Hand-over from the visit to the pickup parts distributor.

They want a replacement clutch master cylinder with its own fluid reservoir for a light pickup, 50,000 a year. It turns the push of the pedal into pressure for the slave cylinder at the gearbox.

**Hydraulics.** The slave needs 7 mL at 40 bar. The pedal can push 1,400 N and move its pin 35 mm; it has no forward stop of its own. Pressure must start within 2.5 mm of travel, and the unit must return unaided. Loaded metal parts need 1.5 on yield. Expected life is 500,000 strokes.

**Firewall.** There is a 35 mm hole, to be closed against spray. Facing forward, one fixing hole lies 41 mm up to the right of its centre and the other 31 mm down to the left, on a line 40° from horizontal. One fitter tightens the vehicle's M8 nuts from the cabin to 18 Nm. Sheet and bracket are 8 to 28 mm thick there.

**Pedal.** The pin is 12 mm, in a lever 8 mm thick. At rest it sits 147 mm behind the firewall's front face, adjustable 5 mm each way. Its arc needs 2° of swing each way.

**Pipe.** 4.75 mm, flared to ISO 4038, with an M10 x 1 nut tightened to 15 Nm. It arrives from the left.

**Engine bay.** Stay within 135 mm ahead of the firewall and 115 mm above the hole's centre. Leave 50 mm between filler cap and firewall for a hand. Dry mass is at most 550 g.

**Fluid.** Glycol brake fluid, at least 40 mL. Damp air must stay off it while the level falls by 7 mL. Temperature runs from -40 to 100 °C, with peaks of 120 °C.

Our works casts in sand and pressure dies, forges, machines, presses, welds and plates metal, and moulds plastics and rubber. Outside suppliers cover heat treatment, standard hardware and the usual trade processes.

---

## Bore and stroke from the pedal's limits

The slave's 7 mL, the pedal's 35 mm and its 1,400 N fix the bore between them. A 5/8 inch bore has 198 mm² and needs 35.4 mm for 7 mL, which is already too long. A 7/8 inch bore has 388 mm² and needs 1,552 N at 40 bar, which is too hard. At 3/4 inch, 19.05 mm, the area is 285 mm²: 4 MPa × 285 = 1,140 N, the rated push. I take a stroke of 30 mm, which sweeps 8.6 mL.

The pedal has no forward stop, so the cylinder must provide one and bear the full 1,400 N there. That is the load case for rod, clevis and flange. The barrel's own case is 40 bar.

## Opening to the reservoir at rest, shutting early

The pressure chamber must breathe to the reservoir at rest and shut off soon after the pedal moves. A valve in the piston's nose would spare the seal from passing a hole, but adds a stem, a seat and a spring. I choose two drilled holes and a lip seal.

A 0.7 mm compensating hole lies just ahead of the primary cup, and a 3 mm feed hole behind it keeps the piston's waist full. The cup's lip rests about 0.9 mm behind the small hole and has covered it after 1.6 mm. The cup's 0.3 mm of end play can bring both figures down by that much. The small hole is kind to the lip, but it passes surplus fluid more slowly and blocks sooner than a 1 mm hole.

On a fast return, fluid passes six 1.5 mm holes in the piston's head, lifts a thin steel washer and folds the lip inward. Under pressure the washer keeps the rubber out of those holes. The secondary cup, at the rear, holds back only reservoir fluid. Its lip stays behind the feed hole at full stroke.

## Return spring and forward stop

The spring has 1.5 mm wire, 17.8 mm outside diameter, 13 active coils and 86 mm free length. Its rate is about 0.92 N/mm. Fitted at 60.9 mm it gives 23 N, and at full stroke 51 N. Drag from the seals is estimated at 11 N. A glass-filled nylon seat with a 20 mm sleeve guides this slender spring.

A 10 mm post on the piston meets the bore's floor at 30 mm. The spring then has 30.9 mm of length against 22.5 mm solid, and the cup's lip is still over 3 mm short of the outlet hole. The post carries 1,400 / 78.5 = 18 MPa.

## A body that is sound where it is bored

An iron barrel with the same 5 mm wall would add about 180 g to the unit and break the mass limit, so the body is aluminium A356. A pressure die is quick, but machining the bore would open the casting's porous core. I pour the body solid in sand under risers, and cut the bore afterwards. Casting asks for draft, rounded edges and machining stock.

The barrel is 29 mm across, with a 5 mm wall. The thinnest wall over the pressure chamber is 3.5 mm, under the reservoir's inlet: 4 × 9.5 / 3.5 = 11 MPa.

At the stop the flange bends between studs and barrel. The far stud takes 1,400 × 31 / 72 = 603 N on a 26.5 mm lever. Counting only the raised bar, 18 mm wide and 9.7 mm thick, that gives 57 MPa, against a yield near 165 MPa in the T6 condition.

Tightening matters more: 18 Nm pulls a stud with about 11 kN. On 10.5 mm of thread that would shear the aluminium at about 65 MPa, too near its yield, so raised bosses take each stud 14.5 mm deep, 13.3 mm of it full thread between countersink and chamfer: 65 × 10.5 / 13.3 = 51 MPa. As-cast metal yields in shear at about that figure, so every body goes out for T6 treatment and is checked by hardness, 75 HB or more.

Band, seat and bore are turned in one chucking, so they share an axis. Honing follows the drilling of the ports and takes the burrs off their edges.

## Through the firewall to the pedal

Loose bolts would need a second person in the engine bay. Two M8 studs stay in the flange, and the fitter works from the cabin. They stand 40 mm proud: 28 mm of bracket and a 6.8 mm nut leave 5 mm. A turned band locates in the hole. At 35 mm nominal it could come out larger than the hole, so it is 34.7 mm across, with a tolerance of +0 and -0.06 mm. A 2 mm foam ring, die-cut from sheet, closes the joint against spray and presses flat, so the flange's ears still seat on the metal.

The pushrod is 8 mm steel with a 14 mm ball, cold headed, with a rolled thread. The ball turns in the piston's socket, and a steel stop plate with an 11.4 mm hole retains it. At full stroke and 2° of swing the rod clears that hole by about 0.3 mm, even with the plate off centre. With the clevis set 5 mm out, the rod buckles at about 9 kN even if its thread core ran the whole length.

The clevis is bent from 2.5 mm steel strip, 21 mm wide, in a progressive die. Its legs step in by 4.5 mm each to a 9 mm gap for the lever. That step bends them: 700 N × 4.5 mm / 21.9 mm³, plus direct load, is 157 MPa against 355 MPa. A nut welded inside the clevis gives it a full thread, and a lock nut holds the setting.

## Getting the cap away from the firewall

A cup straight above the inlet would put the cap's edge about 14 mm from the firewall, with no room for fingers. I carry the cup forward on a slanting neck, which leaves 61 mm.

Moulded in one piece, the neck's passage would trap its core. I mould an upper and a lower half in polypropylene, with walls of about 2.2 mm, and hot-plate weld them along one slanting plane. The lower half plugs into a rubber grommet. A spring pin through two ears holds it down, and a keel on a milled pad stops it tipping forward.

Under the cap lies a folded rubber diaphragm that follows the falling level. A loose plastic ring lets the cap turn without dragging the rubber. All rubber parts are compression-moulded EPDM, which stands glycol fluid.

## Bought parts and order of assembly

The circlip, lock nut, weld nut, spring pin and cup washer are standard parts. The piston is turned from 6061-T6 and anodised. The stop plate is stamped.

1. Screw the studs into the washed body with thread lock.
2. Stretch the secondary cup onto the piston; add washer, primary cup and spring seat from the front.
3. Wet the bore; insert spring and piston.
4. Insert rod and stop plate, then fit the circlip.
5. Press in the dust boot and fit the foam ring.
6. Run on lock nut and clevis, set the length and tighten.
7. Fit grommet, welded reservoir and spring pin.
8. Air test for leaks, cut-off and return.
9. Add diaphragm, ring and cap.

## Check against the brief

- **7 mL at 40 bar:** met; (30 - 1.6) × 285 gives 8.1 mL.
- **Pedal limits:** met on travel, 30.5 mm with the pin's play in the eyes. On force, pressure and spring need 1,191 N, leaving 209 N for friction, which is to be measured at 40 bar.
- **Pressure within 2.5 mm:** met at nominal sizes: 1.6 mm, or 2.1 mm with the pin's play. That leaves 0.4 mm for the stack of tolerances, which is to be summed before release and tested on every unit.
- **Unaided return:** 23 N against an estimated 11 N; to be tested, cold above all.
- **1.5 on yield:** met by rod, clevis and flange under the pedal's push; the clevis is lowest, at about 2.1 with the lever to one side of its gap. Met too at the stud threads in the flange, where tightening leaves 0.58 × 165 / 51 = 1.9. With 10.5 mm of thread it would be 1.47, a narrow miss. Slippery threads that raise the pull by a third would leave 1.4, also a miss, so the studs need a finish of known friction or taller bosses. The studs' own margin isn't shown: they bear about 300 MPa plus twist, and their strength class must be set. The ball's seat in the piston is to be tested, and its contact stress worked out.
- **500,000 strokes:** to be tested. The spring reaches about 700 MPa in shear, with an estimated fatigue margin of only 1.06, so it must be shot-peened or its stress lowered.
- **Firewall:** fixings, thickness and hole met; the band is 34.7 mm at most, which leaves 0.3 mm for the hole's own error and paint. The 18 Nm and the spray seal are to be tested.
- **Pedal:** met; 12.5 mm eyes, 147 mm, 5 mm each way, 2° of swing.
- **Pipe:** thread and side met; 15 Nm to be tested. The drill cuts the 115° seat at 118°, so its point must be ground to suit or the seal proved.
- **Room:** met; about 120 mm ahead, 100 mm above, 61 mm behind the cap.
- **Mass:** met, about 496 g. The solid flange costs some of it.
- **40 mL:** met; about 58 mL of cup less 11 mL taken by the diaphragm's fold leaves 47 mL.
- **Damp air kept off for 7 mL:** to be tested. The diaphragm's travel is estimated at 8.6 mL, which leaves 8.6 - 7 = 1.6 mL in hand. Beyond that a slit admits air. Moulded 0.2 mm wide, it would stand open and could leak from the first fall in level, so it is cut with a blade after moulding and its lips close. That adds an operation; whether they stay closed while the fold rolls out is to be tested.
- **Temperature:** to be tested. Polypropylene bears 100 °C for good, but 120 °C only as a peak. The ring's polyethylene foam melts at about 110 °C; EPDM foam should replace it.
- **50,000 a year:** not shown; cycle times for casting, boring and honing have to be worked out.

Besides the studs' friction and the ring's foam, the weak spots still open are the small compensating hole, which must grow if cold fluid returns too slowly, the close rest position of the cup, which hangs on the tolerances, and the hard-worked spring.

design.py (build123d, millimetres) builds the pieces and their assembly, and ends with product, the parts list, where each made piece names the folder of its shop programs. Its other words: bodies: what moves as one, the first standing still; joins: how the copies of a body hold; joints: a tree, each at 0 in the pose drawn; after: joints that move first; holds_by: the pair that keeps a setting, or hand, or load; flexible: thin and springy; stops: copies that meet at the end of a range; springs: their two ends; order: each copy with the way it comes from, and how far; show: about six seconds of the product at work; stands: false if it is held, hung or bolted down; mounted: what a wall, door or bench holds; comes_out: pulls right out; bends: pressed aside as the other moves; part_of: the larger machine; carries: the load of its use; yearly: how many are made in a year; spec: the ratings, loads, sizes and flows of such a product; turn: leaves its place by turning; lead: screwed in along its way; tolerances: datums, sizes and fits that matter, by piece.

FILE: design.py
"""Clutch master cylinder, 3/4 inch bore, with its reservoir.

In the body's frame X runs forward along the bore from the flange face, the outlet points to +Y and the reservoir to +Z.
"""
from math import cos, pi, radians, sin, sqrt, tan

from build123d import *


# Casting
CAST_DRAFT, CAST_FILLET, CAST_EDGE, ROOT_FILLET = 2, 2, 1.5, 4

# Barrel and spigot
BORE = 19.05
STROKE = 30
BARREL_D, BARREL_END, MOUTH = 29, 114, -27.5
SPIGOT_D, SPIGOT_DRAFT = 33, 1.5
BAND_D, BAND_START = 34.7, -10  # the band enters a 35 mm hole
GASKET_D, GASKET_T = 49, 2
GASKET_BORE = BAND_D - 0.7  # stretched onto the band
FLOOR, FLOOR_D, FLOOR_LAND = 108, 18.75, 2
SEAT_D, SHOULDER, LEAD_IN, EDGE = 24, -16.5, 3, 0.5
CLIP_X, CLIP_T, GROOVE_D, GROOVE_W = -20.4, 1.2, 25.2, 1.3  # circlip DIN 472 24 x 1.2 and its groove
BEAD_X, BEAD_W, BOOT_GRIP, BREATHER_D = -25, 0.9, 0.45, 1.5  # dust boot; its groove is too narrow to catch the circlip

# Flange and studs
FLANGE_R, FLANGE_T, FLANGE_DRAFT = 25.5, 7.5, 1.5
EAR_R, BAR_T, BOSS_R, BOSS_T = 11, 10, 9, 15
STUD_ANGLE, STUD_PLACES = 40, (31, -41)
M8, M8_PITCH = 8, 1.25
STUD_OUT, STUD_PLAIN, STUD_CHAMFER = 40, 4, 0.7
STUD_IN = 14.5

# Inlet, rib, lug and keel pad
INLET_X, INLET_D, INLET_TOP = 42, 25.5, 25.5
WELL_D, WELL_FLOOR = 20, 13
PORT_X, PORT_D, PORT_SINK, FEED_X, FEED_D = 46.1, 0.7, 2, 34.5, 3  # compensating and feed holes
RIB_W, RIB_TOP = 5, 21.5
PIN_X, PIN_Z, PIN_D, PIN_L = 66, 20, 5, 35  # spring pin ISO 8752 5 x 35
LUG_R, LUG_W = 5.5, 15
REST_X, REST_D, REST_TOP = 90, 14, 16

# Outlet: M10 x 1 port for a 4.75 mm flared pipe, ISO 4038; the drill's point cuts its 115 degree seat at 118
OUTLET_X, OUTLET_D, OUTLET_TOP = 80, 22, 29
OUTLET_THREAD, OUTLET_PITCH, OUTLET_SINK, SINK_ANGLE = 10, 1, 13, 120
OUTLET_FULL, TAP_LEAD = 7.25, 2  # depth of full thread, and the bottoming tap's lead beyond it in pitches
OUTLET_DEPTH, OUTLET_HOLE, DRILL_POINT = 10, 3.3, 118

# Pushrod and clevis
BALL_D = 14
PLATE_D, PLATE_HOLE, PLATE_T = 23.7, 11.4, 2
ROD_L, ROD_THREAD = 110, 35  # long enough to fill the weld nut with the clevis set 5 mm out
ROD_SWING = 2.5
CLEVIS_X, CLEVIS_T, CLEVIS_W = -107.5, 2.5, 21
CLEVIS_BACK, CLEVIS_GAP, CLEVIS_R = 23, 9, 2
JOG_START, JOG_ANGLE, JOG_R = 14, 26, 5
EYE_AT, EYE_D, BACK_HOLE = 39.5, 12.5, 9
NUT_AF, NUT_H, NUT_TURN = 13, 6.8, -15  # ISO 4032 M8
WELD_NUT_AF, WELD_NUT_H = 14, 6.5  # DIN 928 M8

# Piston, measured from its rear end, with its cups and spring
LAND_D, ROOT_D, WAIST_D, POST_D, LAND_L = 19, 11.9, 10, 10, 3
SOCKET_D, SOCKET_DEPTH = 14.25, 11.5
REAR_CUP, HEAD_FACE, CUP_GROOVE = 11.5, 55.1, 6.3
REFILLS, REFILL_D, REFILL_R, REFILL_LEAN = 6, 1.5, 7.7, 10  # holes through the head
SHIM_BORE, SHIM_D, SHIM_T = 12, 18, 0.2  # DIN 988
CUP_L, CUP_BORE, HEEL_D, HEEL_L, LIP_D, HEEL_NOTCHES = 6, 11.5, 18.6, 3, 19.8, 6
COLLAR_D, COLLAR_L, GUIDE_D, GUIDE_L, GUIDE_PLAY = 17.5, 2, 14.4, 20, 0.2  # spring seat
SPRING_D, SPRING_WIRE, SPRING_COILS, SPRING_FREE = 17.8, 1.5, 13, 86

# Reservoir, measured from the underside of its foot on the inlet's axis
WALL, DRAFT, CORE_DRAFT = 2.2, 1, 0.6
GROMMET_D, GROMMET_T, GROMMET_L, SQUEEZE = 24, 1.5, 9, 0.3
STEM_D, STEM_L = 14, 11.5
FOOT_D, FOOT_T = 30, 2.5
SADDLE_L, SADDLE_W = 16, 26
SADDLE_T, EAR_EDGE = 4, 7.5
KEEL_TOE = 8
NECK_Z, NECK_ANGLE, NECK_L, NOSE_R, SUMP_R = 10, 20, 28, 5, 11
WELD_LIP, MELT_H, BEAD_ROOM = 1.2, 0.8, 0.4  # no mould here draws a slanting core, so two halves are welded along the neck
TANK_X, TANK_Z, TANK_LEAN = 43, 21, 8
TANK_D, TANK_H, TANK_DRAFT = 49, 44, 2
THREAD_START, THREAD_PITCH, THREAD_TURNS = 36, 4, 1.5
THREAD_H, THREAD_TIP, THREAD_FLANK, THREAD_PLAY = 0.9, 0.9, 30, 0.2

# Cap, measured from the face that presses the spacer
CAP_D, CAP_SKIRT, CAP_T, CAP_EDGE = 57, 13, 2, 2.5
CAP_LOBES, LOBE_R, CAP_TURN = 12, 12, 8
CROWN_D, CROWN_BORE, CROWN_H = 20, 13, 0.6
LEDGE_H, VENTS, VENT_W, SLEEVE_R, SLEEVE_L = 1, 2, 2, 11, 4
SEAL_T, SEAL_WALL, SPACER_T, SPACER_BORE = 1.5, 1, 1, 24
FOLD_R, FOLD_W, FOLD_DEPTH, DOME_R, DOME_DEPTH = 17.5, 5, 11, 13, 4

# Places that follow from the sizes
PLATE_X = CLIP_X + CLIP_T
BALL_X = PLATE_X + PLATE_T + sqrt(BALL_D**2 - PLATE_HOLE**2) / 2
PISTON_X = BALL_X + BALL_D / 2 / sin(radians(DRILL_POINT / 2)) - SOCKET_DEPTH
PISTON_L = FLOOR - STROKE - PISTON_X
FRONT_CUP = HEAD_FACE + SHIM_T
POST_ROOT = FRONT_CUP + CUP_GROOVE
SPRING_L = FLOOR - PISTON_X - POST_ROOT - COLLAR_L
OUTLET_TAPPED = OUTLET_FULL + TAP_LEAD * OUTLET_PITCH
BOOT_BACK, BOOT_FRONT = MOUTH + EDGE - BEAD_X, CLIP_X - 1 - BEAD_X
FOOT_Z = INLET_TOP + GROMMET_T
CAP_SEAT = TANK_H + SEAL_T - SQUEEZE + SPACER_T
CAP_BORE = TANK_D + 2 * (THREAD_H + THREAD_PLAY)
FLANGE = Plane((0, 0, 0), x_dir=(0, cos(radians(STUD_ANGLE)), -sin(radians(STUD_ANGLE))), z_dir=(1, 0, 0))
INLET = Plane((INLET_X, 0, 0))
OUTLET = Plane((OUTLET_X, 0, 0), x_dir=(1, 0, 0), z_dir=(0, 1, 0))
REST = Plane((REST_X, 0, 0))
TANK = Plane(Location((TANK_X, 0, TANK_Z), (0, TANK_LEAN, 0)))
SEAM = Plane(Location((0, 0, NECK_Z), (0, -NECK_ANGLE, 0)))  # the reservoir's hot-plate weld
NECK = Plane(SEAM.location * Location((0, 0, -0.8), (0, 3, 0)))  # a little under the seam, so that the neck's core draws
BASE = (Align.CENTER, Align.CENTER, Align.MIN)


def slope(angle):
    return tan(radians(angle))


def turned(corners, on=Plane.XY):
    """A solid of revolution about the plane's normal, from (radius, height) corners; a third number rounds the corner."""
    with BuildPart() as part:
        with BuildSketch(Plane(on.origin, on.x_dir, -on.y_dir)) as section:
            Polygon(*[c[:2] for c in corners], align=None)
            for r, z, radius in [c for c in corners if len(c) == 3]:
                fillet(section.vertices().sort_by_distance((r, z))[0], radius)
        revolve(axis=Axis(on.origin, on.z_dir))
    return part.part


def ring(outer, bore, height):
    with BuildPart() as part:
        with BuildSketch():
            Circle(outer / 2)
            Circle(bore / 2, mode=Mode.SUBTRACT)
        extrude(amount=height)
    return part.part


def teardrop(near, far, apart):
    """A circle at the origin and one along X, joined by their tangents."""
    c = (near - far) / abs(apart)
    (x0, y0), (x1, y1) = [(x + r * c, r * sqrt(1 - c * c)) for x, r in ((0, near), (abs(apart), far))]
    with BuildSketch() as drop:
        Circle(near)
        Polygon((x0, y0), (x0, -y0), (x1, -y1), (x1, y1), align=None)
        with Locations((abs(apart), 0)):
            Circle(far)
    return drop.sketch.rotate(Axis.Z, 180 * (apart < 0))


def ridged(width, height, draft):
    """A section whose top falls away from the middle by the draft."""
    eave = height - width / 2 * slope(draft)
    return Polygon((-width / 2, 0), (width / 2, 0), (width / 2, eave), (0, height), (-width / 2, eave), align=None)


def flange():
    with BuildPart() as part:
        with BuildSketch(FLANGE):
            add([teardrop(FLANGE_R, EAR_R, place) for place in STUD_PLACES])
        extrude(amount=BAR_T + 1)
        # A raised bar runs from stud to stud; both levels fall away from its crest
        with BuildSketch(Plane((0, 0, 0), FLANGE.y_dir, FLANGE.x_dir)) as section:
            half = [(v, t - v * slope(FLANGE_DRAFT)) for v, t in ((EAR_R - 2, BAR_T), (EAR_R + 2, FLANGE_T), (FLANGE_R + 1, FLANGE_T))]
            Polygon((-FLANGE_R - 1, 0), (FLANGE_R + 1, 0), *half[::-1], (0, BAR_T), *[(-v, t) for v, t in half], align=None)
            fillet([v for v in section.vertices() if 1 < abs(v.X) < FLANGE_R], 3)
        extrude(amount=2 * FLANGE_R + EAR_R, both=True, mode=Mode.INTERSECT)
        rim = [e for f in part.faces() if abs(f.normal_at().X) < 1e-6 for e in f.edges() if e.bounding_box().min.X > 1]
        fillet(rim, CAST_EDGE)
        with Locations(FLANGE), Locations(*[(place, 0) for place in STUD_PLACES]):
            add(turned([(0, BAR_T - 0.5), (BOSS_R, BAR_T - 0.5), (BOSS_R - 1, BOSS_T - 0.3, CAST_EDGE), (0, BOSS_T)]))
    return part.part


def body_outside():
    """The body without its bore and holes."""
    r, d = BARREL_D / 2, slope(CAST_DRAFT)
    with BuildPart() as body:
        add(turned([(0, 0), (r, 0), (r, BARREL_END - 0.7, 2.5), (0, BARREL_END)], Plane.YZ))
        add(turned([(0, 0), (OUTLET_D / 2, 0), (OUTLET_D / 2, OUTLET_TOP, CAST_EDGE), (0, OUTLET_TOP)], OUTLET))
        fillet(body.edges(Select.NEW), CAST_FILLET)
        add(turned([(0, 0), (INLET_D / 2 + INLET_TOP * d, 0), (INLET_D / 2, INLET_TOP), (0, INLET_TOP)], INLET))
        fillet(body.edges(Select.NEW), CAST_FILLET)
        add(flange())
        fillet(body.edges(Select.NEW).filter_by(lambda e: e.center().X > 1), ROOT_FILLET)
        # Rib from the flange to the inlet boss
        with BuildSketch(Plane.YZ) as rib:
            Trapezoid(RIB_W + 2 * RIB_TOP * d, RIB_TOP, 90 - CAST_DRAFT, align=(Align.CENTER, Align.MIN))
            fillet(rib.vertices().group_by(Axis.Y)[-1], 1)
        extrude(amount=INLET_X)
        fillet(body.edges(Select.NEW).filter_by(Axis.X), CAST_FILLET)
        # Lug for the reservoir's pin, and the pad that its keel rests on
        with BuildSketch(Plane.XY.offset(PIN_Z + LUG_R)), Locations((PIN_X, 0)):
            Rectangle(2 * LUG_R - 1, LUG_W)
        extrude(amount=-PIN_Z, taper=-CAST_DRAFT)
        fillet(body.edges(Select.LAST).filter_by(Axis.Y).group_by(Axis.Z)[-1], LUG_R - 1)
        fillet([e for e in body.edges() if abs(e.center().X - PIN_X) < LUG_R + 1 and abs(e.center().Y) < LUG_W / 2 + 1 and r - 4 < e.center().Z < r + 0.5], CAST_EDGE)
        add(rest_pad(REST_TOP))
        # Spigot, with the turned band that locates in the firewall
        root = SPIGOT_D / 2 + (BAND_START - MOUTH) * slope(SPIGOT_DRAFT)
        add(turned([(0, MOUTH), (SPIGOT_D / 2, MOUTH, CAST_EDGE), (root, BAND_START - EDGE), (BAND_D / 2, BAND_START),
                    (BAND_D / 2, 0), (0, 0)], Plane.YZ))
    return body.part


def rest_pad(top):
    return turned([(0, BORE / 2), *[(REST_D / 2 + (REST_TOP - z) * slope(20), z) for z in (BORE / 2, top)], (0, top)], REST)


def make_body():
    bore, seat, groove, well = BORE / 2, SEAT_D / 2, GROOVE_D / 2, WELL_D / 2
    major, drill, sink = OUTLET_THREAD / 2, (OUTLET_THREAD - OUTLET_PITCH) / 2, OUTLET_SINK / 2
    tapped, deep = OUTLET_TOP - OUTLET_TAPPED, OUTLET_TOP - OUTLET_DEPTH
    with BuildPart() as body:
        add(body_outside())
        # Bore, with the seat for stop plate, circlip and boot
        grooves = [p for x, w in ((BEAD_X, BEAD_W), (CLIP_X, GROOVE_W)) for p in ((seat, x), (groove, x), (groove, x + w), (seat, x + w))]
        add(turned([(0, MOUTH), (seat + EDGE, MOUTH), (seat, MOUTH + EDGE), *grooves, (seat, SHOULDER), (bore + LEAD_IN * slope(15), SHOULDER),
                    (bore, SHOULDER + LEAD_IN), (bore, FLOOR - FLOOR_LAND), (FLOOR_D / 2, FLOOR - FLOOR_LAND), (FLOOR_D / 2, FLOOR), (0, FLOOR)],
                   Plane.YZ), mode=Mode.SUBTRACT)
        # Well for the grommet, and the two holes from it into the bore
        add(turned([(0, WELL_FLOOR), (well, WELL_FLOOR), (well, INLET_TOP - EDGE), (well + EDGE, INLET_TOP), (0, INLET_TOP)], INLET), mode=Mode.SUBTRACT)
        with Locations((FEED_X, 0, WELL_FLOOR)):
            Hole(FEED_D / 2, bore)
        with Locations((PORT_X, 0, WELL_FLOOR)):
            CounterSinkHole(PORT_D / 2, PORT_SINK / 2, bore, 90)
        # Outlet port, pin hole and stud holes
        add(turned([(0, 0), (OUTLET_HOLE / 2, 0), (OUTLET_HOLE / 2, deep - (drill - OUTLET_HOLE / 2) / slope(DRILL_POINT / 2)), (drill, deep), (drill, tapped),
                    (major, tapped), (major, OUTLET_TOP - (sink - major) / slope(SINK_ANGLE / 2)), (sink, OUTLET_TOP), (0, OUTLET_TOP)], OUTLET), mode=Mode.SUBTRACT)
        with Locations(Plane.XZ), Locations((PIN_X, PIN_Z)):
            Hole(PIN_D / 2)
        with Locations(FLANGE.reverse()), Locations(*[(place, 0) for place in STUD_PLACES]):
            CounterSinkHole(M8 / 2, M8 / 2 + EDGE, 2 * BOSS_T, 90)
    return body.part


def make_stud():
    """Threaded from both ends; the short plain shank between them jams in the flange."""
    r, c = M8 / 2, STUD_CHAMFER
    return turned([(0, -STUD_OUT), (r - c, -STUD_OUT), (r, c - STUD_OUT), (r, STUD_IN - c), (r - c, STUD_IN), (0, STUD_IN)])


def make_firewall_gasket():
    """Light closed-cell foam, drawn free. The mounting nuts press it flat, so that the flange's ears seat on the firewall."""
    return ring(GASKET_D, GASKET_BORE, GASKET_T)


def piston_outline():
    """(radius, place) from the rear end to the tip of the post that stops the stroke."""
    land, root, thin, post = (d / 2 for d in (LAND_D, ROOT_D, WAIST_D, POST_D))
    waist = REAR_CUP + CUP_GROOVE + LAND_L
    return [(land - EDGE, 0), (land, EDGE), (land, REAR_CUP), (root, REAR_CUP), (root, REAR_CUP + CUP_GROOVE), (land, REAR_CUP + CUP_GROOVE),
            (land, waist), (thin, waist), (thin, HEAD_FACE - LAND_L), (land, HEAD_FACE - LAND_L), (land, HEAD_FACE), (root, HEAD_FACE),
            (root, POST_ROOT - 0.6), (root - 0.25, POST_ROOT), (post, POST_ROOT), (post, PISTON_L - EDGE), (post - EDGE, PISTON_L)]


def refill_holes():
    """Their mouths on the head's face; they lean outward, so that the drill clears the post."""
    return [Rot(Z=360 * k / REFILLS) * Location((REFILL_R, 0, HEAD_FACE), (0, REFILL_LEAN, 0)) for k in range(REFILLS)]


def make_piston():
    r = SOCKET_D / 2
    with BuildPart() as piston:
        add(turned([(0, SOCKET_DEPTH), (r, SOCKET_DEPTH - r / slope(DRILL_POINT / 2)), (r, 0), *piston_outline(), (0, PISTON_L)]))
        with Locations(*refill_holes()):
            Hole(REFILL_D / 2, LAND_L + 1)
    return piston.part


def make_cup_washer():
    """It keeps the primary cup out of the refill holes, and lifts with it on the return."""
    return ring(SHIM_D, SHIM_BORE, SHIM_T)


def make_spring_seat():
    """The spring holds it against the post's shoulder; its collar keeps the cup on, and its sleeve keeps the spring off the bore."""
    bore, guide, tip = (POST_D + GUIDE_PLAY) / 2, GUIDE_D / 2, COLLAR_L + GUIDE_L
    taper = GUIDE_L * slope(CORE_DRAFT)
    return turned([(bore, 0), (COLLAR_D / 2, 0), (COLLAR_D / 2, COLLAR_L), (guide, COLLAR_L, 0.3), (guide - taper, tip - 1.5), (guide - taper - EDGE, tip), (bore + taper, tip)])


def make_secondary_cup():
    """Lip seal, drawn free: pressure in its V spreads the lips onto bore and piston."""
    bore, heel, lip = CUP_BORE / 2, HEEL_D / 2, LIP_D / 2
    return turned([(bore, 0, 0.3), (heel, 0, 0.3), (heel, HEEL_L - 1), (lip, CUP_L - 0.3), (lip, CUP_L), (lip - 1.2, CUP_L),
                   (heel - 1.3, HEEL_L, 0.4), (bore + 1.4, HEEL_L, 0.4), (bore + 1, CUP_L), (bore, CUP_L)])


def make_primary_cup():
    with BuildPart() as cup:
        add(make_secondary_cup())
        # Notches in the heel pass the fluid from the refill holes on to the lip
        with PolarLocations(HEEL_D / 2 + 0.5, HEEL_NOTCHES):
            Cone(1.2, 0.6, HEEL_L, align=BASE, mode=Mode.SUBTRACT)
    return cup.part


def make_return_spring():
    return ring(SPRING_D, SPRING_D - 2 * SPRING_WIRE, SPRING_L)


def make_pushrod():
    with BuildPart() as rod:
        add(turned([(0, 0), (M8 / 2, 0), (M8 / 2, 0.8 - ROD_L), (M8 / 2 - 0.8, -ROD_L), (0, -ROD_L)]))
        Sphere(BALL_D / 2)
        fillet(rod.edges(Select.NEW), 0.8)
    return rod.part


def make_stop_plate():
    return ring(PLATE_D, PLATE_HOLE, PLATE_T)


def make_circlip():
    r = GROOVE_D / 2
    with BuildPart() as clip:
        with BuildSketch():
            Circle(r)
            with Locations((0.5, 0)):
                Circle(r - 2.1, mode=Mode.SUBTRACT)
            with PolarLocations(r - 2.3, 2, -25, 100):
                Circle(2.1)
                Circle(1, mode=Mode.SUBTRACT)
            with Locations((r, 0)):
                Rectangle(r, 5, mode=Mode.SUBTRACT)
        extrude(amount=CLIP_T)
    return clip.part


def make_dust_boot():
    """Drawn free. Its bead, at z = 0, sits in a groove of the mouth; the cone lets the rod swing, the lip wipes it and a hole lets the piston breathe."""
    rim, bead, lip, back, front = SEAT_D / 2 + BOOT_GRIP, GROOVE_D / 2 + BOOT_GRIP, M8 / 2 - SQUEEZE, BOOT_BACK, BOOT_FRONT
    with BuildPart() as boot:
        add(turned([(rim - 2, back), (rim, back), (rim, 0), (bead, 0.2), (bead, BEAD_W - 0.4), (rim, BEAD_W), (rim, front, 0.8), (rim - 4, front, 1),
                    (lip + 0.6, back + 1.5), (lip, back + 1.5), (lip, back), (lip + 1, back), (rim - 3.5, front - 1.1), (rim - 2, front - 1.1, 0.5)]))
        with Locations((0, -SEAT_D / 4, 0)):
            Hole(BREATHER_D / 2)
    return boot.part


def make_lock_nut():
    corner, c = NUT_AF / sqrt(3), 0.8
    with BuildPart() as nut:
        with BuildSketch():
            RegularPolygon(corner, 6)
        extrude(amount=NUT_H)
        add(turned([(M8 / 2, 0), (NUT_AF / 2, 0), (corner + 0.3, c), (corner + 0.3, NUT_H - c), (NUT_AF / 2, NUT_H), (M8 / 2, NUT_H)]), mode=Mode.INTERSECT)
    return nut.part


def clevis_side():
    """Corners of the strip's middle line, from the back to the tip of one leg."""
    out, leg = (CLEVIS_BACK - CLEVIS_T) / 2, (CLEVIS_GAP + CLEVIS_T) / 2
    return [(out, CLEVIS_T / 2), (out, JOG_START), (leg, JOG_START + (out - leg) / slope(JOG_ANGLE)), (leg, EYE_AT + CLEVIS_W / 2)]


def make_clevis():
    side, radii = clevis_side(), [r + CLEVIS_T / 2 for r in (CLEVIS_R, JOG_R, JOG_R)]
    with BuildPart() as clevis:
        with BuildSketch(Plane.XZ):
            with BuildLine():
                FilletPolyline(*[(-x, z) for x, z in side[::-1]], *side, radius=radii[::-1] + radii)
                offset(amount=CLEVIS_T / 2)
            make_face()
        extrude(amount=CLEVIS_W / 2, both=True)
        with BuildSketch(Plane.YZ):
            SlotCenterPoint((0, 0), (0, EYE_AT), CLEVIS_W)
            with Locations((0, EYE_AT)):
                Circle(EYE_D / 2, mode=Mode.SUBTRACT)
        extrude(amount=CLEVIS_BACK, both=True, mode=Mode.INTERSECT)
        Hole(BACK_HOLE / 2, 2 * CLEVIS_T)
    return clevis.part

def make_weld_nut():
    with BuildPart() as nut:
        Box(WELD_NUT_AF, WELD_NUT_AF, WELD_NUT_H, align=BASE)
        chamfer(nut.edges().filter_by(Axis.Z), 1.2)
        chamfer(nut.edges().group_by(Axis.Z)[0], 0.4)
        Hole(M8 / 2)
    return nut.part

def make_grommet():
    out, bore, top = WELL_D / 2 + SQUEEZE, STEM_D / 2 - SQUEEZE, GROMMET_T + SQUEEZE
    return turned([(bore, -GROMMET_L), (out - 1, -GROMMET_L), (out, 2 - GROMMET_L), (out, 0), (GROMMET_D / 2, 0), (GROMMET_D / 2, top, 0.5), (bore, top, 1)])


def thread(tip, way, start):
    """The cap's coarse thread: its crest at the radius tip."""
    depth = THREAD_H + 0.4
    crest, root = THREAD_TIP / 2, THREAD_TIP / 2 + depth * slope(THREAD_FLANK)
    with BuildPart() as ridge:
        with BuildLine():
            path = Helix(THREAD_PITCH, THREAD_PITCH * THREAD_TURNS, tip, (0, 0, start))
        with BuildSketch(Plane.XZ), Locations((tip, start)):
            Polygon((0, crest), (way * crest * slope(5), -crest), (way * depth, -root), (way * depth, root), align=None)
        sweep(path=path, is_frenet=True)
    return ridge.part


def tank(wall=0):
    """The cup, or with a wall the room inside it."""
    r = TANK_D / 2 - wall
    return turned([(0, -TANK_Z), (r - (TANK_H + TANK_Z) * slope(TANK_DRAFT), -TANK_Z), (r, TANK_H), (0, TANK_H)], TANK)


def hood(wall=0):
    """The round neck that widens from the foot into the cup."""
    with BuildPart() as part:
        with BuildSketch(NECK):
            add(teardrop(NOSE_R - wall, SUMP_R - wall, NECK_L))
            split(bisect_by=Plane.XZ)
        revolve(axis=Axis(NECK.origin, NECK.x_dir))
    return part.part


def hood_room():
    """The passage inside the neck; its nose leans with the cup, so that the core draws."""
    with BuildPart() as room:
        add(hood(WALL))
        split(bisect_by=Plane(SEAM.from_local_coords((WALL + 0.3 - NOSE_R, 0)), z_dir=TANK.x_dir.rotate(Axis.Y, 2 * DRAFT)))
    return room.part


def seam_outline(wall):
    """Cup and neck on the seam, that far inside their skin."""
    middle, slant, cone = SEAM.intersect(Axis(TANK.origin, TANK.z_dir)), radians(NECK_ANGLE + TANK_LEAN), slope(TANK_DRAFT)
    r = TANK_D / 2 - wall - (TANK_H - TANK.to_local_coords(middle).Z) * cone
    with BuildSketch(SEAM) as outline:
        add(teardrop(NOSE_R - wall, SUMP_R - wall, NECK_L))
        with Locations((SEAM.to_local_coords(middle).X + r * cone * tan(slant) / cos(slant), 0)):
            Ellipse(r / cos(slant), r)
        fillet([v for v in outline.vertices() if NOSE_R < abs(v.Y) < TANK_D / 3], 3 - wall)
    return outline.sketch


def weld_flange(side, way):
    """A plate above (side 1) or below (-1) the seam, drawn along way. The welder's nest presses on its rim, and the hot plate melts the rib that it carries."""
    with BuildPart() as plate:
        with BuildSketch(Plane(SEAM.offset(side * MELT_H).origin, (0, 1, 0), side * SEAM.x_dir)):
            ridged(TANK_D + 2 * WALL, FOOT_T, DRAFT)
        extrude(amount=2 * TANK_D, both=True)
        extrude(seam_outline(-WELD_LIP), 3 * FOOT_T, dir=way, mode=Mode.INTERSECT)
        extrude(seam_outline(-BEAD_ROOM / 2) - seam_outline(WALL - BEAD_ROOM), 2 * MELT_H, dir=way)
    return plate.part


def make_reservoir():
    with BuildPart() as cup:
        add([tank(), hood()])
        split(bisect_by=SEAM.offset(MELT_H + 1))
        add(weld_flange(1, TANK.z_dir))
        # The mouth is cylindrical under the cap's thread
        with Locations(TANK.offset(THREAD_START - THREAD_PITCH / 2)):
            Cylinder(TANK_D / 2, TANK_H - THREAD_START + THREAD_PITCH / 2, align=BASE)
        add(TANK.location * thread(TANK_D / 2 + THREAD_H, -1, THREAD_START))
        add([tank(WALL), hood_room()], mode=Mode.SUBTRACT)
    return cup.part


def sump_room():
    """The trough under the neck, and the hole from it into the stem."""
    with BuildPart() as room:
        with BuildSketch(SEAM):
            add(teardrop(NOSE_R - WALL, SUMP_R - WALL, NECK_L))
        with BuildSketch(Plane.XY.offset(FOOT_T)):
            add(teardrop(NOSE_R - WALL - 0.3, SUMP_R - WALL - 0.9, NECK_L * cos(radians(NECK_ANGLE))))
        loft()
        add(turned([(0, 0), (NOSE_R - WALL - 0.6, 0), (NOSE_R - WALL - 0.5, FOOT_T), (0, FOOT_T)]))
    return room.part


def saddle_gap(depth=40):
    """The room between the saddle's ears, which opens downward."""
    with BuildPart() as gap:
        with BuildSketch(), Locations((PIN_X - INLET_X, 0)):
            Rectangle(SADDLE_L + 12, SADDLE_W - 2 * SADDLE_T)
        extrude(amount=-depth, taper=-DRAFT)
    return gap.part


def make_reservoir_base():
    pin, stem, half = (PIN_X - INLET_X, PIN_Z - FOOT_Z), STEM_D / 2, SADDLE_W / 2
    eye = PIN_D / 2 + half * slope(CORE_DRAFT)
    with BuildPart() as base:
        # The trough under the neck carries the cup's slanting floor
        with BuildSketch(SEAM):
            add(teardrop(NOSE_R, SUMP_R, NECK_L))
        extrude(amount=TANK_H, dir=(0, 0, -1))
        split(bisect_by=Plane.XY)
        split(bisect_by=SEAM.offset(-MELT_H - 1), keep=Keep.BOTTOM)
        add(weld_flange(-1, (0, 0, -1)))
        # A keel rests on the body's pad ahead of the pin, so that the cup can't tip and lift its foot off the grommet
        sole, toe, trough = REST_TOP - FOOT_Z, REST_X - INLET_X + KEEL_TOE / 2, (NECK_L + SUMP_R - 1) * cos(radians(NECK_ANGLE))
        floor = [(x, NECK_Z - MELT_H - 1 + x * slope(NECK_ANGLE)) for x in (toe + KEEL_TOE, trough)]
        with BuildSketch(Plane.XZ):
            Polygon((trough, 0), (toe - KEEL_TOE, sole), (toe, sole), *floor, align=None)
        extrude(amount=FOOT_T / 2, both=True)
        # A disc covers the grommet; the saddle's ears straddle the body's lug
        with BuildPart():
            Cylinder(FOOT_D / 2, FOOT_T + 1, align=BASE)
            with Locations((pin[0], 0)):
                Box(SADDLE_L, SADDLE_W, FOOT_T + 1, align=BASE)
            with BuildSketch(Plane.YZ):
                ridged(FOOT_D + 2, FOOT_T, DRAFT)
            extrude(amount=TANK_X, both=True, mode=Mode.INTERSECT)
        with BuildSketch(Plane.XZ) as ear, Locations((pin[0], 1)):
            Rectangle(SADDLE_L, 1 + EAR_EDGE - pin[1], align=(Align.CENTER, Align.MAX))
            fillet(ear.vertices().group_by(Axis.Y)[0], LUG_R + 1)
        extrude(amount=half, both=True, taper=CORE_DRAFT)
        with Locations(Plane.XZ), Locations(pin):
            add(turned([(0, -half), (eye, -half), (PIN_D / 2, 0), (eye, half), (0, half)]), mode=Mode.SUBTRACT)
        add([saddle_gap(), sump_room()], mode=Mode.SUBTRACT)
        # The stem plugs into the grommet
        add(turned([(stem - WALL, 0), (stem, 0), (stem - STEM_L * slope(CORE_DRAFT), 1.5 - STEM_L), (stem - 0.8, -STEM_L),
                    (stem - WALL + STEM_L * slope(DRAFT), -STEM_L)]))
    return base.part


def make_spring_pin():
    r, half = PIN_D / 2, PIN_L / 2
    with BuildPart() as pin:
        add(turned([(r - 1, -half), (r - 0.4, -half), (r, 1 - half), (r, half - 1), (r - 0.4, half), (r - 1, half)]))
        with Locations((0, r, 0)):
            Box(0.8, PIN_D, PIN_L, mode=Mode.SUBTRACT)
    return pin.part


def seal_outline():
    """(radius, height) on the cap seal's wet side: the dome's edge, both corners of the fold, and the rim's root."""
    return (DOME_R, -DOME_DEPTH), (FOLD_R - FOLD_W / 2, -FOLD_DEPTH), (FOLD_R + FOLD_W / 2, -FOLD_DEPTH), (TANK_D / 2 - WALL - 0.5, 0)


def make_cap_seal():
    """A diaphragm whose rim lies on the reservoir's mouth at z = 0. Its dome is moulded drawn up, and rolls down out of the fold as the level falls."""
    (dome, high), (inner, low), (outer, _), (root, _) = seal_outline()
    t, side = SEAL_WALL, 0.8 * SEAL_WALL
    return turned([(0, high), (dome, high, 1), (inner, low, 2), (outer, low, 2), (root, 0), (TANK_D / 2, 0), (TANK_D / 2, SEAL_T), (root - side, SEAL_T, 1),
                   (outer - side, low + t, 1), (inner + side, low + t, 1), (dome + side, high + t, 2), (0, high + t)])


def make_cap_spacer():
    return ring(TANK_D, SPACER_BORE, SPACER_T)


def make_cap():
    r, bore, ledge, top, flare = CAP_D / 2, CAP_BORE / 2, TANK_D / 2 - WALL, LEDGE_H + CAP_T, CAP_SKIRT / 2 * slope(DRAFT)
    with BuildPart() as cap:
        with BuildSketch(Plane.XY.offset(-CAP_SKIRT)) as grip:
            Circle(r - LOBE_R)
            with PolarLocations(r - LOBE_R, CAP_LOBES):
                Circle(LOBE_R)
            fillet([v for v in grip.vertices() if Vector(v).length < r - 1], 3)
        extrude(amount=CAP_SKIRT + top + CROWN_H + 1, taper=DRAFT)
        # Inside, a sleeve centres the spacer and a ledge presses it
        inside = [(0, LEDGE_H), (SLEEVE_R - 0.7, LEDGE_H, 0.5), (SLEEVE_R - 0.5, -SLEEVE_L), (SLEEVE_R + 0.5, -SLEEVE_L), (SLEEVE_R + 0.7, LEDGE_H, 0.5),
                  (ledge - 1, LEDGE_H), (ledge, 0), (bore - flare, 0), (bore + flare, -CAP_SKIRT)]
        crown = [(CROWN_D / 2 + CROWN_H, top), (CROWN_D / 2, top + CROWN_H), (CROWN_BORE / 2, top + CROWN_H), (CROWN_BORE / 2 - CROWN_H, top), (0, top)]
        add(turned([*inside, (r + 1, -CAP_SKIRT), (r, top, CAP_EDGE), *crown]), mode=Mode.INTERSECT)
        # Breather grooves lead from the thread across the ledge
        with PolarLocations(bore - 2 * flare, VENTS):
            Box(2 * WALL + 1, VENT_W, LEDGE_H, align=(Align.MAX, Align.CENTER, Align.MIN), mode=Mode.SUBTRACT)
        flank_to_flank = THREAD_TIP + (THREAD_H - THREAD_PLAY) * slope(THREAD_FLANK)
        add(thread(bore - THREAD_H, 1, THREAD_START + THREAD_PITCH * CAP_TURN / 360 - flank_to_flank - CAP_SEAT))
    return cap.part


POSE = Location((0, 0, EAR_R - min(STUD_PLACES) * cos(radians(STUD_ANGLE))), (90, 0, 0))
FOOT = POSE * Pos(INLET_X, 0, FOOT_Z)
CUP = FOOT * TANK.location


def on_axis(x):
    return POSE * Location((x, 0, 0), (0, 90, 0))


if __name__ == "__main__":
    stud, clevis = make_stud(), POSE * Location((CLEVIS_X, 0, 0), (0, -90, 0))
    assembly = Compound(children=[
        POSE * make_body(),  # Body-1
        *[POSE * FLANGE.location * Pos(place, 0) * stud for place in STUD_PLACES],  # Stud
        on_axis(-GASKET_T) * make_firewall_gasket(),  # Firewall gasket-1
        on_axis(PISTON_X) * make_piston(),  # Piston-1
        on_axis(PISTON_X + HEAD_FACE) * make_cup_washer(),  # Cup washer-1
        on_axis(PISTON_X + FRONT_CUP) * make_primary_cup(),  # Primary cup-1
        on_axis(PISTON_X + POST_ROOT) * make_spring_seat(),  # Spring seat-1
        on_axis(PISTON_X + REAR_CUP) * make_secondary_cup(),  # Secondary cup-1
        on_axis(FLOOR - SPRING_L) * make_return_spring(),  # Return spring-1
        on_axis(BALL_X) * make_pushrod(),  # Pushrod-1
        on_axis(PLATE_X) * make_stop_plate(),  # Stop plate-1
        on_axis(CLIP_X) * make_circlip(),  # Circlip-1
        on_axis(BEAD_X) * make_dust_boot(),  # Dust boot-1
        on_axis(CLEVIS_X) * Rot(Z=NUT_TURN) * make_lock_nut(),  # Lock nut-1
        clevis * make_clevis(),  # Clevis-1
        clevis * Pos(Z=CLEVIS_T) * make_weld_nut(),  # Weld nut-1
        FOOT * Pos(Z=-GROMMET_T) * make_grommet(),  # Grommet-1
        FOOT * make_reservoir_base(),  # Reservoir base-1
        FOOT * make_reservoir(),  # Reservoir-1
        POSE * Location((PIN_X, 0, PIN_Z), (90, 0, 0)) * make_spring_pin(),  # Spring pin-1
        CUP * Pos(Z=TANK_H) * make_cap_seal(),  # Cap seal-1
        CUP * Pos(Z=CAP_SEAT - SPACER_T) * make_cap_spacer(),  # Cap spacer-1
        CUP * Location((0, 0, CAP_SEAT), CAP_TURN) * make_cap(),  # Cap-1
    ])

FORWARD, BACK, TO_CAP = [1, 0, 0], [-1, 0, 0], [0, -1, 0]
YELLOW_ZINC, MILKY = "#c4a565 zinc", "#dfe1e4 plastic"
CUP_AXIS = Plane(CUP).z_dir
PRESSURE = 40  # bar
ROD_FORCE = round(PRESSURE / 10 * pi * BORE**2 / 4)
NUT_RUN = 360 * round((BALL_X - ROD_L + ROD_THREAD - CLEVIS_X - NUT_H) / M8_PITCH - 1)
CLEVIS_OFF = 360 * round((CLEVIS_X - CLEVIS_T - BALL_X + ROD_L) / M8_PITCH + 1)
CAP_OFF = 360 * (THREAD_TURNS + 0.5)


def made(folder, material, finish):
    return {"folder": folder, "material": material, "finish": finish}


def m8(male, start, end):
    return {"male": male, "d": M8, "pitch": M8_PITCH, "from": start, "to": end}


product = {
    "name": "Clutch master cylinder",
    "yearly": 50000,
    "part_of": "vehicle's hydraulic clutch",
    "stands": False,
    "mounted": ["Body-1"],
    "pieces": {
        "Body": made("body", "aluminium A356", "#aeacad aluminium"),  # A356-T6, 75 HB or more, for its threads; it is sent out for that before any cut
        "Stud": made("stud", "bolt steel 23MnB4", "zinc steel") | {
            "threads": [m8(True, [0, 0, -STUD_OUT], [0, 0, -STUD_PLAIN]), m8(True, [0, 0, 0], [0, 0, STUD_IN])]},
        "Firewall gasket": made("firewall_gasket", "foam", "white foam"),  # cross-linked polyethylene foam of 30 kg/m3
        "Piston": made("piston", "aluminium 6061-T6", "anodised aluminium"),
        "Cup washer": {"bought": "shim ring DIN 988 12x18x0.2", "material": "spring steel", "finish": "steel"},
        "Spring seat": made("spring_seat", "PA6-GF30", "black plastic"),
        "Primary cup": made("primary_cup", "rubber EPDM", "black rubber"),
        "Secondary cup": made("secondary_cup", "rubber EPDM", "black rubber"),
        "Return spring": made("return_spring", "spring steel", "steel"),
        "Pushrod": made("pushrod", "cold-heading steel C10C", YELLOW_ZINC) | {"threads": [m8(True, [0, 0, -ROD_L], [0, 0, ROD_THREAD - ROD_L])]},
        "Stop plate": made("stop_plate", "structural steel S355", "zinc steel"),
        "Circlip": {"bought": "internal circlip DIN 472 24x1.2", "material": "spring steel", "finish": "blackened steel", "flexible": True},
        "Dust boot": made("dust_boot", "rubber EPDM", "black rubber"),
        "Lock nut": {"bought": "ISO4032 M8", "finish": "zinc steel"},
        "Clevis": made("clevis", "structural steel S355", YELLOW_ZINC),  # the cold-forming grade S355MC, which bends to half its thickness
        "Weld nut": {"bought": "square weld nut DIN 928 M8", "material": "mild steel", "finish": YELLOW_ZINC,
                     "threads": [m8(False, [0, 0, 0], [0, 0, WELD_NUT_H])]},
        "Grommet": made("grommet", "rubber EPDM", "black rubber"),
        "Reservoir": made("reservoir", "PP", MILKY),  # heat-stabilised PP impact copolymer
        "Reservoir base": made("reservoir_base", "PP", MILKY),  # heat-stabilised PP impact copolymer
        "Spring pin": {"bought": "slotted spring pin ISO 8752 5x35", "material": "spring steel", "finish": "blackened steel"},
        "Cap seal": made("cap_seal", "rubber EPDM", "black rubber"),  # a blade then slits the dome's middle, 4 mm long; the cut takes no rubber away, so it isn't drawn
        "Cap spacer": made("cap_spacer", "PP", "white plastic"),
        "Cap": made("cap", "PP", "white plastic"),  # heat-stabilised PP impact copolymer
    },
    "bodies": {"frame": ["Body-1"], "piston": ["Piston-1", "Cup washer-1", "Primary cup-1", "Spring seat-1", "Secondary cup-1"], "rod": ["Pushrod-1"],
               "lock nut": ["Lock nut-1"], "clevis": ["Clevis-1", "Weld nut-1"], "cap": ["Cap-1"]},
    "joins": [["Weld nut-1", "Clevis-1", "weld"],  # projection welded; the nut is drawn with its projections melted
              ["Reservoir-1", "Reservoir base-1", "weld"],  # hot-plate welded; drawn as moulded, before 0.5 mm melts off each rib
              ["Stud-1", "Body-1", "glue"], ["Stud-2", "Body-1", "glue"],  # screwed in to the thread's run-out, with thread lock
              ["Firewall gasket-1", "Body-1", "press"],
              ["Spring pin-1", "Body-1", "press"],  # 5.4 mm free, it springs tight in the lug; drawn fitted
              ["Grommet-1", "Body-1", "press"], ["Reservoir base-1", "Grommet-1", "press"],  # this fit only seals; pin and keel hold the reservoir
              ["Dust boot-1", "Body-1", "press"],  # its bead also sits in a groove
              ["Primary cup-1", "Piston-1", "press"], ["Secondary cup-1", "Piston-1", "press"]],  # stretched into grooves, with 0.3 mm of end play
    "joints": [
        # The piston is also free to turn in its bore
        {"name": "stroke", "type": "slide", "on": "frame", "moves": "piston", "at": on_axis(PISTON_X).position, "axis": FORWARD, "range": [0, STROKE]},
        # The rod swings freely and the pedal's pin guides it; until then the sprung socket and the boot only steady it
        {"name": "swing", "type": "ball", "on": "piston", "moves": "rod", "at": on_axis(BALL_X).position, "axis": FORWARD,
         "range": {"tilt": [-ROD_SWING, ROD_SWING], "lean": [-ROD_SWING, ROD_SWING], "turn": [-180, 180]}, "holds_by": ["Pushrod-1", "Piston-1"]},
        {"name": "lock", "type": "screw", "on": "rod", "moves": "lock nut", "at": on_axis(CLEVIS_X).position, "axis": FORWARD, "pitch": M8_PITCH,
         "range": [0, NUT_RUN]},  # up to the thread's run-out; backward it can follow the clevis off the rod
        {"name": "adjust", "type": "screw", "on": "rod", "moves": "clevis", "at": on_axis(CLEVIS_X).position, "axis": FORWARD, "pitch": M8_PITCH,
         "range": [-CLEVIS_OFF, NUT_RUN], "after": {"lock": NUT_RUN}, "comes_out": True, "holds_by": ["Lock nut-1", "Clevis-1"]},
        {"name": "cap", "type": "screw", "on": "frame", "moves": "cap", "at": CUP.position, "axis": CUP_AXIS, "pitch": THREAD_PITCH,
         "range": [0, CAP_OFF], "comes_out": True},
    ],
    "stops": [{"joint": "stroke", "at": 0, "between": ["Pushrod-1", "Stop plate-1"]}, {"joint": "stroke", "at": STROKE, "between": ["Piston-1", "Body-1"]}],
    "bends": [["Dust boot-1", "Pushrod-1"]],
    "springs": [{"copy": "Return spring-1", "from": ["piston", on_axis(FLOOR - SPRING_L).position], "to": ["frame", on_axis(FLOOR).position]}],
    "order": [
        {"put": ["Body-1"]},
        {"put": ["Stud-1", "Stud-2"], "from": BACK, "travel": 20},
        {"put": ["Return spring-1"], "from": BACK, "travel": 140},
        # The secondary cup is stretched over a fitting cone into its groove, not pushed on straight
        {"group": "piston", "steps": [{"put": ["Piston-1"]}, {"put": ["Secondary cup-1"], "from": BACK, "travel": 20},
                                      *[{"put": [copy], "from": FORWARD, "travel": 45} for copy in ("Cup washer-1", "Primary cup-1", "Spring seat-1")]]},
        {"put": ["@piston"], "from": BACK, "travel": 110},
        {"put": ["Pushrod-1"], "from": BACK, "travel": 25},
        {"put": ["Stop plate-1"], "from": BACK, "travel": 110},
        {"put": ["Circlip-1"], "from": BACK, "travel": 110},
        {"put": ["Dust boot-1"], "from": BACK, "travel": 105},
        {"put": ["Firewall gasket-1"], "from": BACK, "travel": 125},
        {"put": ["Lock nut-1"], "from": BACK, "travel": 25},
        {"group": "clevis", "steps": [{"put": ["Clevis-1"]}, {"put": ["Weld nut-1"], "from": [0, 0, 1], "travel": 20}]},
        {"put": ["@clevis"], "from": BACK, "travel": 20},
        {"put": ["Grommet-1"], "from": TO_CAP, "travel": 12},
        {"group": "reservoir", "steps": [{"put": ["Reservoir base-1"]}, {"put": ["Reservoir-1"], "from": TO_CAP, "travel": 30}]},
        {"put": ["@reservoir"], "from": TO_CAP, "travel": 16},
        {"put": ["Spring pin-1"], "from": [0, 0, 1], "travel": 35},
        {"put": ["Cap seal-1"], "from": CUP_AXIS, "travel": 15},
        {"put": ["Cap spacer-1"], "from": CUP_AXIS, "travel": 5},
        {"put": ["Cap-1"], "from": CUP_AXIS, "travel": 15, "lead": THREAD_PITCH, "at": CUP.position},
    ],
    "tolerances": {"Body": {"general": "ISO 2768-mK", "datums": [[0, 0, -FLANGE_R + 0.5], [BAND_START / 2, 0, BAND_D / 2]],
                            "features": [{"at": [PIN_X, 0, 0], "d": BORE, "size": "H8", "ra": 0.4},
                                         {"at": [BAND_START / 2, 0, BAND_D / 2], "size": "h9"},
                                         # The circlip's groove and the compensating hole set the travel to cut-off
                                         {"at": [CLIP_X, 0, (SEAT_D + GROOVE_D) / 4], "place": 0.1},
                                         {"at": [PORT_X, 0, WELL_FLOOR - 2], "d": PORT_D, "position": 0.2}]},
                   "Piston": {"general": "ISO 2768-fH",
                              "features": [{"at": [LAND_D / 2, 0, z], "size": "h7"}
                                           for z in (REAR_CUP / 2, REAR_CUP + CUP_GROOVE + LAND_L / 2, HEAD_FACE - LAND_L / 2)]}},
    "carries": [{"on": ["Clevis-1"], "newtons": ROD_FORCE, "way": FORWARD}],
    "spec": {"size": [277, None, None], "grams": 496, "use": "vehicle",
             "celsius": [-40, 120],  # 120 is a peak; the polypropylene pieces bear 100 for good
             "mates": [["Body-1", "M10x1"], ["Stud-1", "M8"], ["Stud-2", "M8"]],
             "loads": [{"in": "Body-1", "bar": PRESSURE}, {"joint": "stroke", "newtons": ROD_FORCE}],
             # The passage is open without pressure; the rating is what the primary cup holds once it has shut the port
             "flows": [{"of": "brake fluid", "bar": PRESSURE, "in": (CUP * Pos(Z=TANK_H / 2)).position, "out": (POSE * Pos(OUTLET_X, OUTLET_TOP - 2)).position,
                        "open": {"stroke": 0}, "shut": {"stroke": 2}, "bore": PORT_D}]},

    "show": [*[{"move": {"stroke": at, "swing.tilt": dip}, "seconds": 0.5} for at, dip in 2 * ((STROKE / 2, 1), (STROKE, 0), (STROKE / 2, 1), (0, 0))],
             {"move": {"cap": CAP_OFF}, "seconds": 1.2}, {"move": {"cap": 0}, "seconds": 1.2}],
}
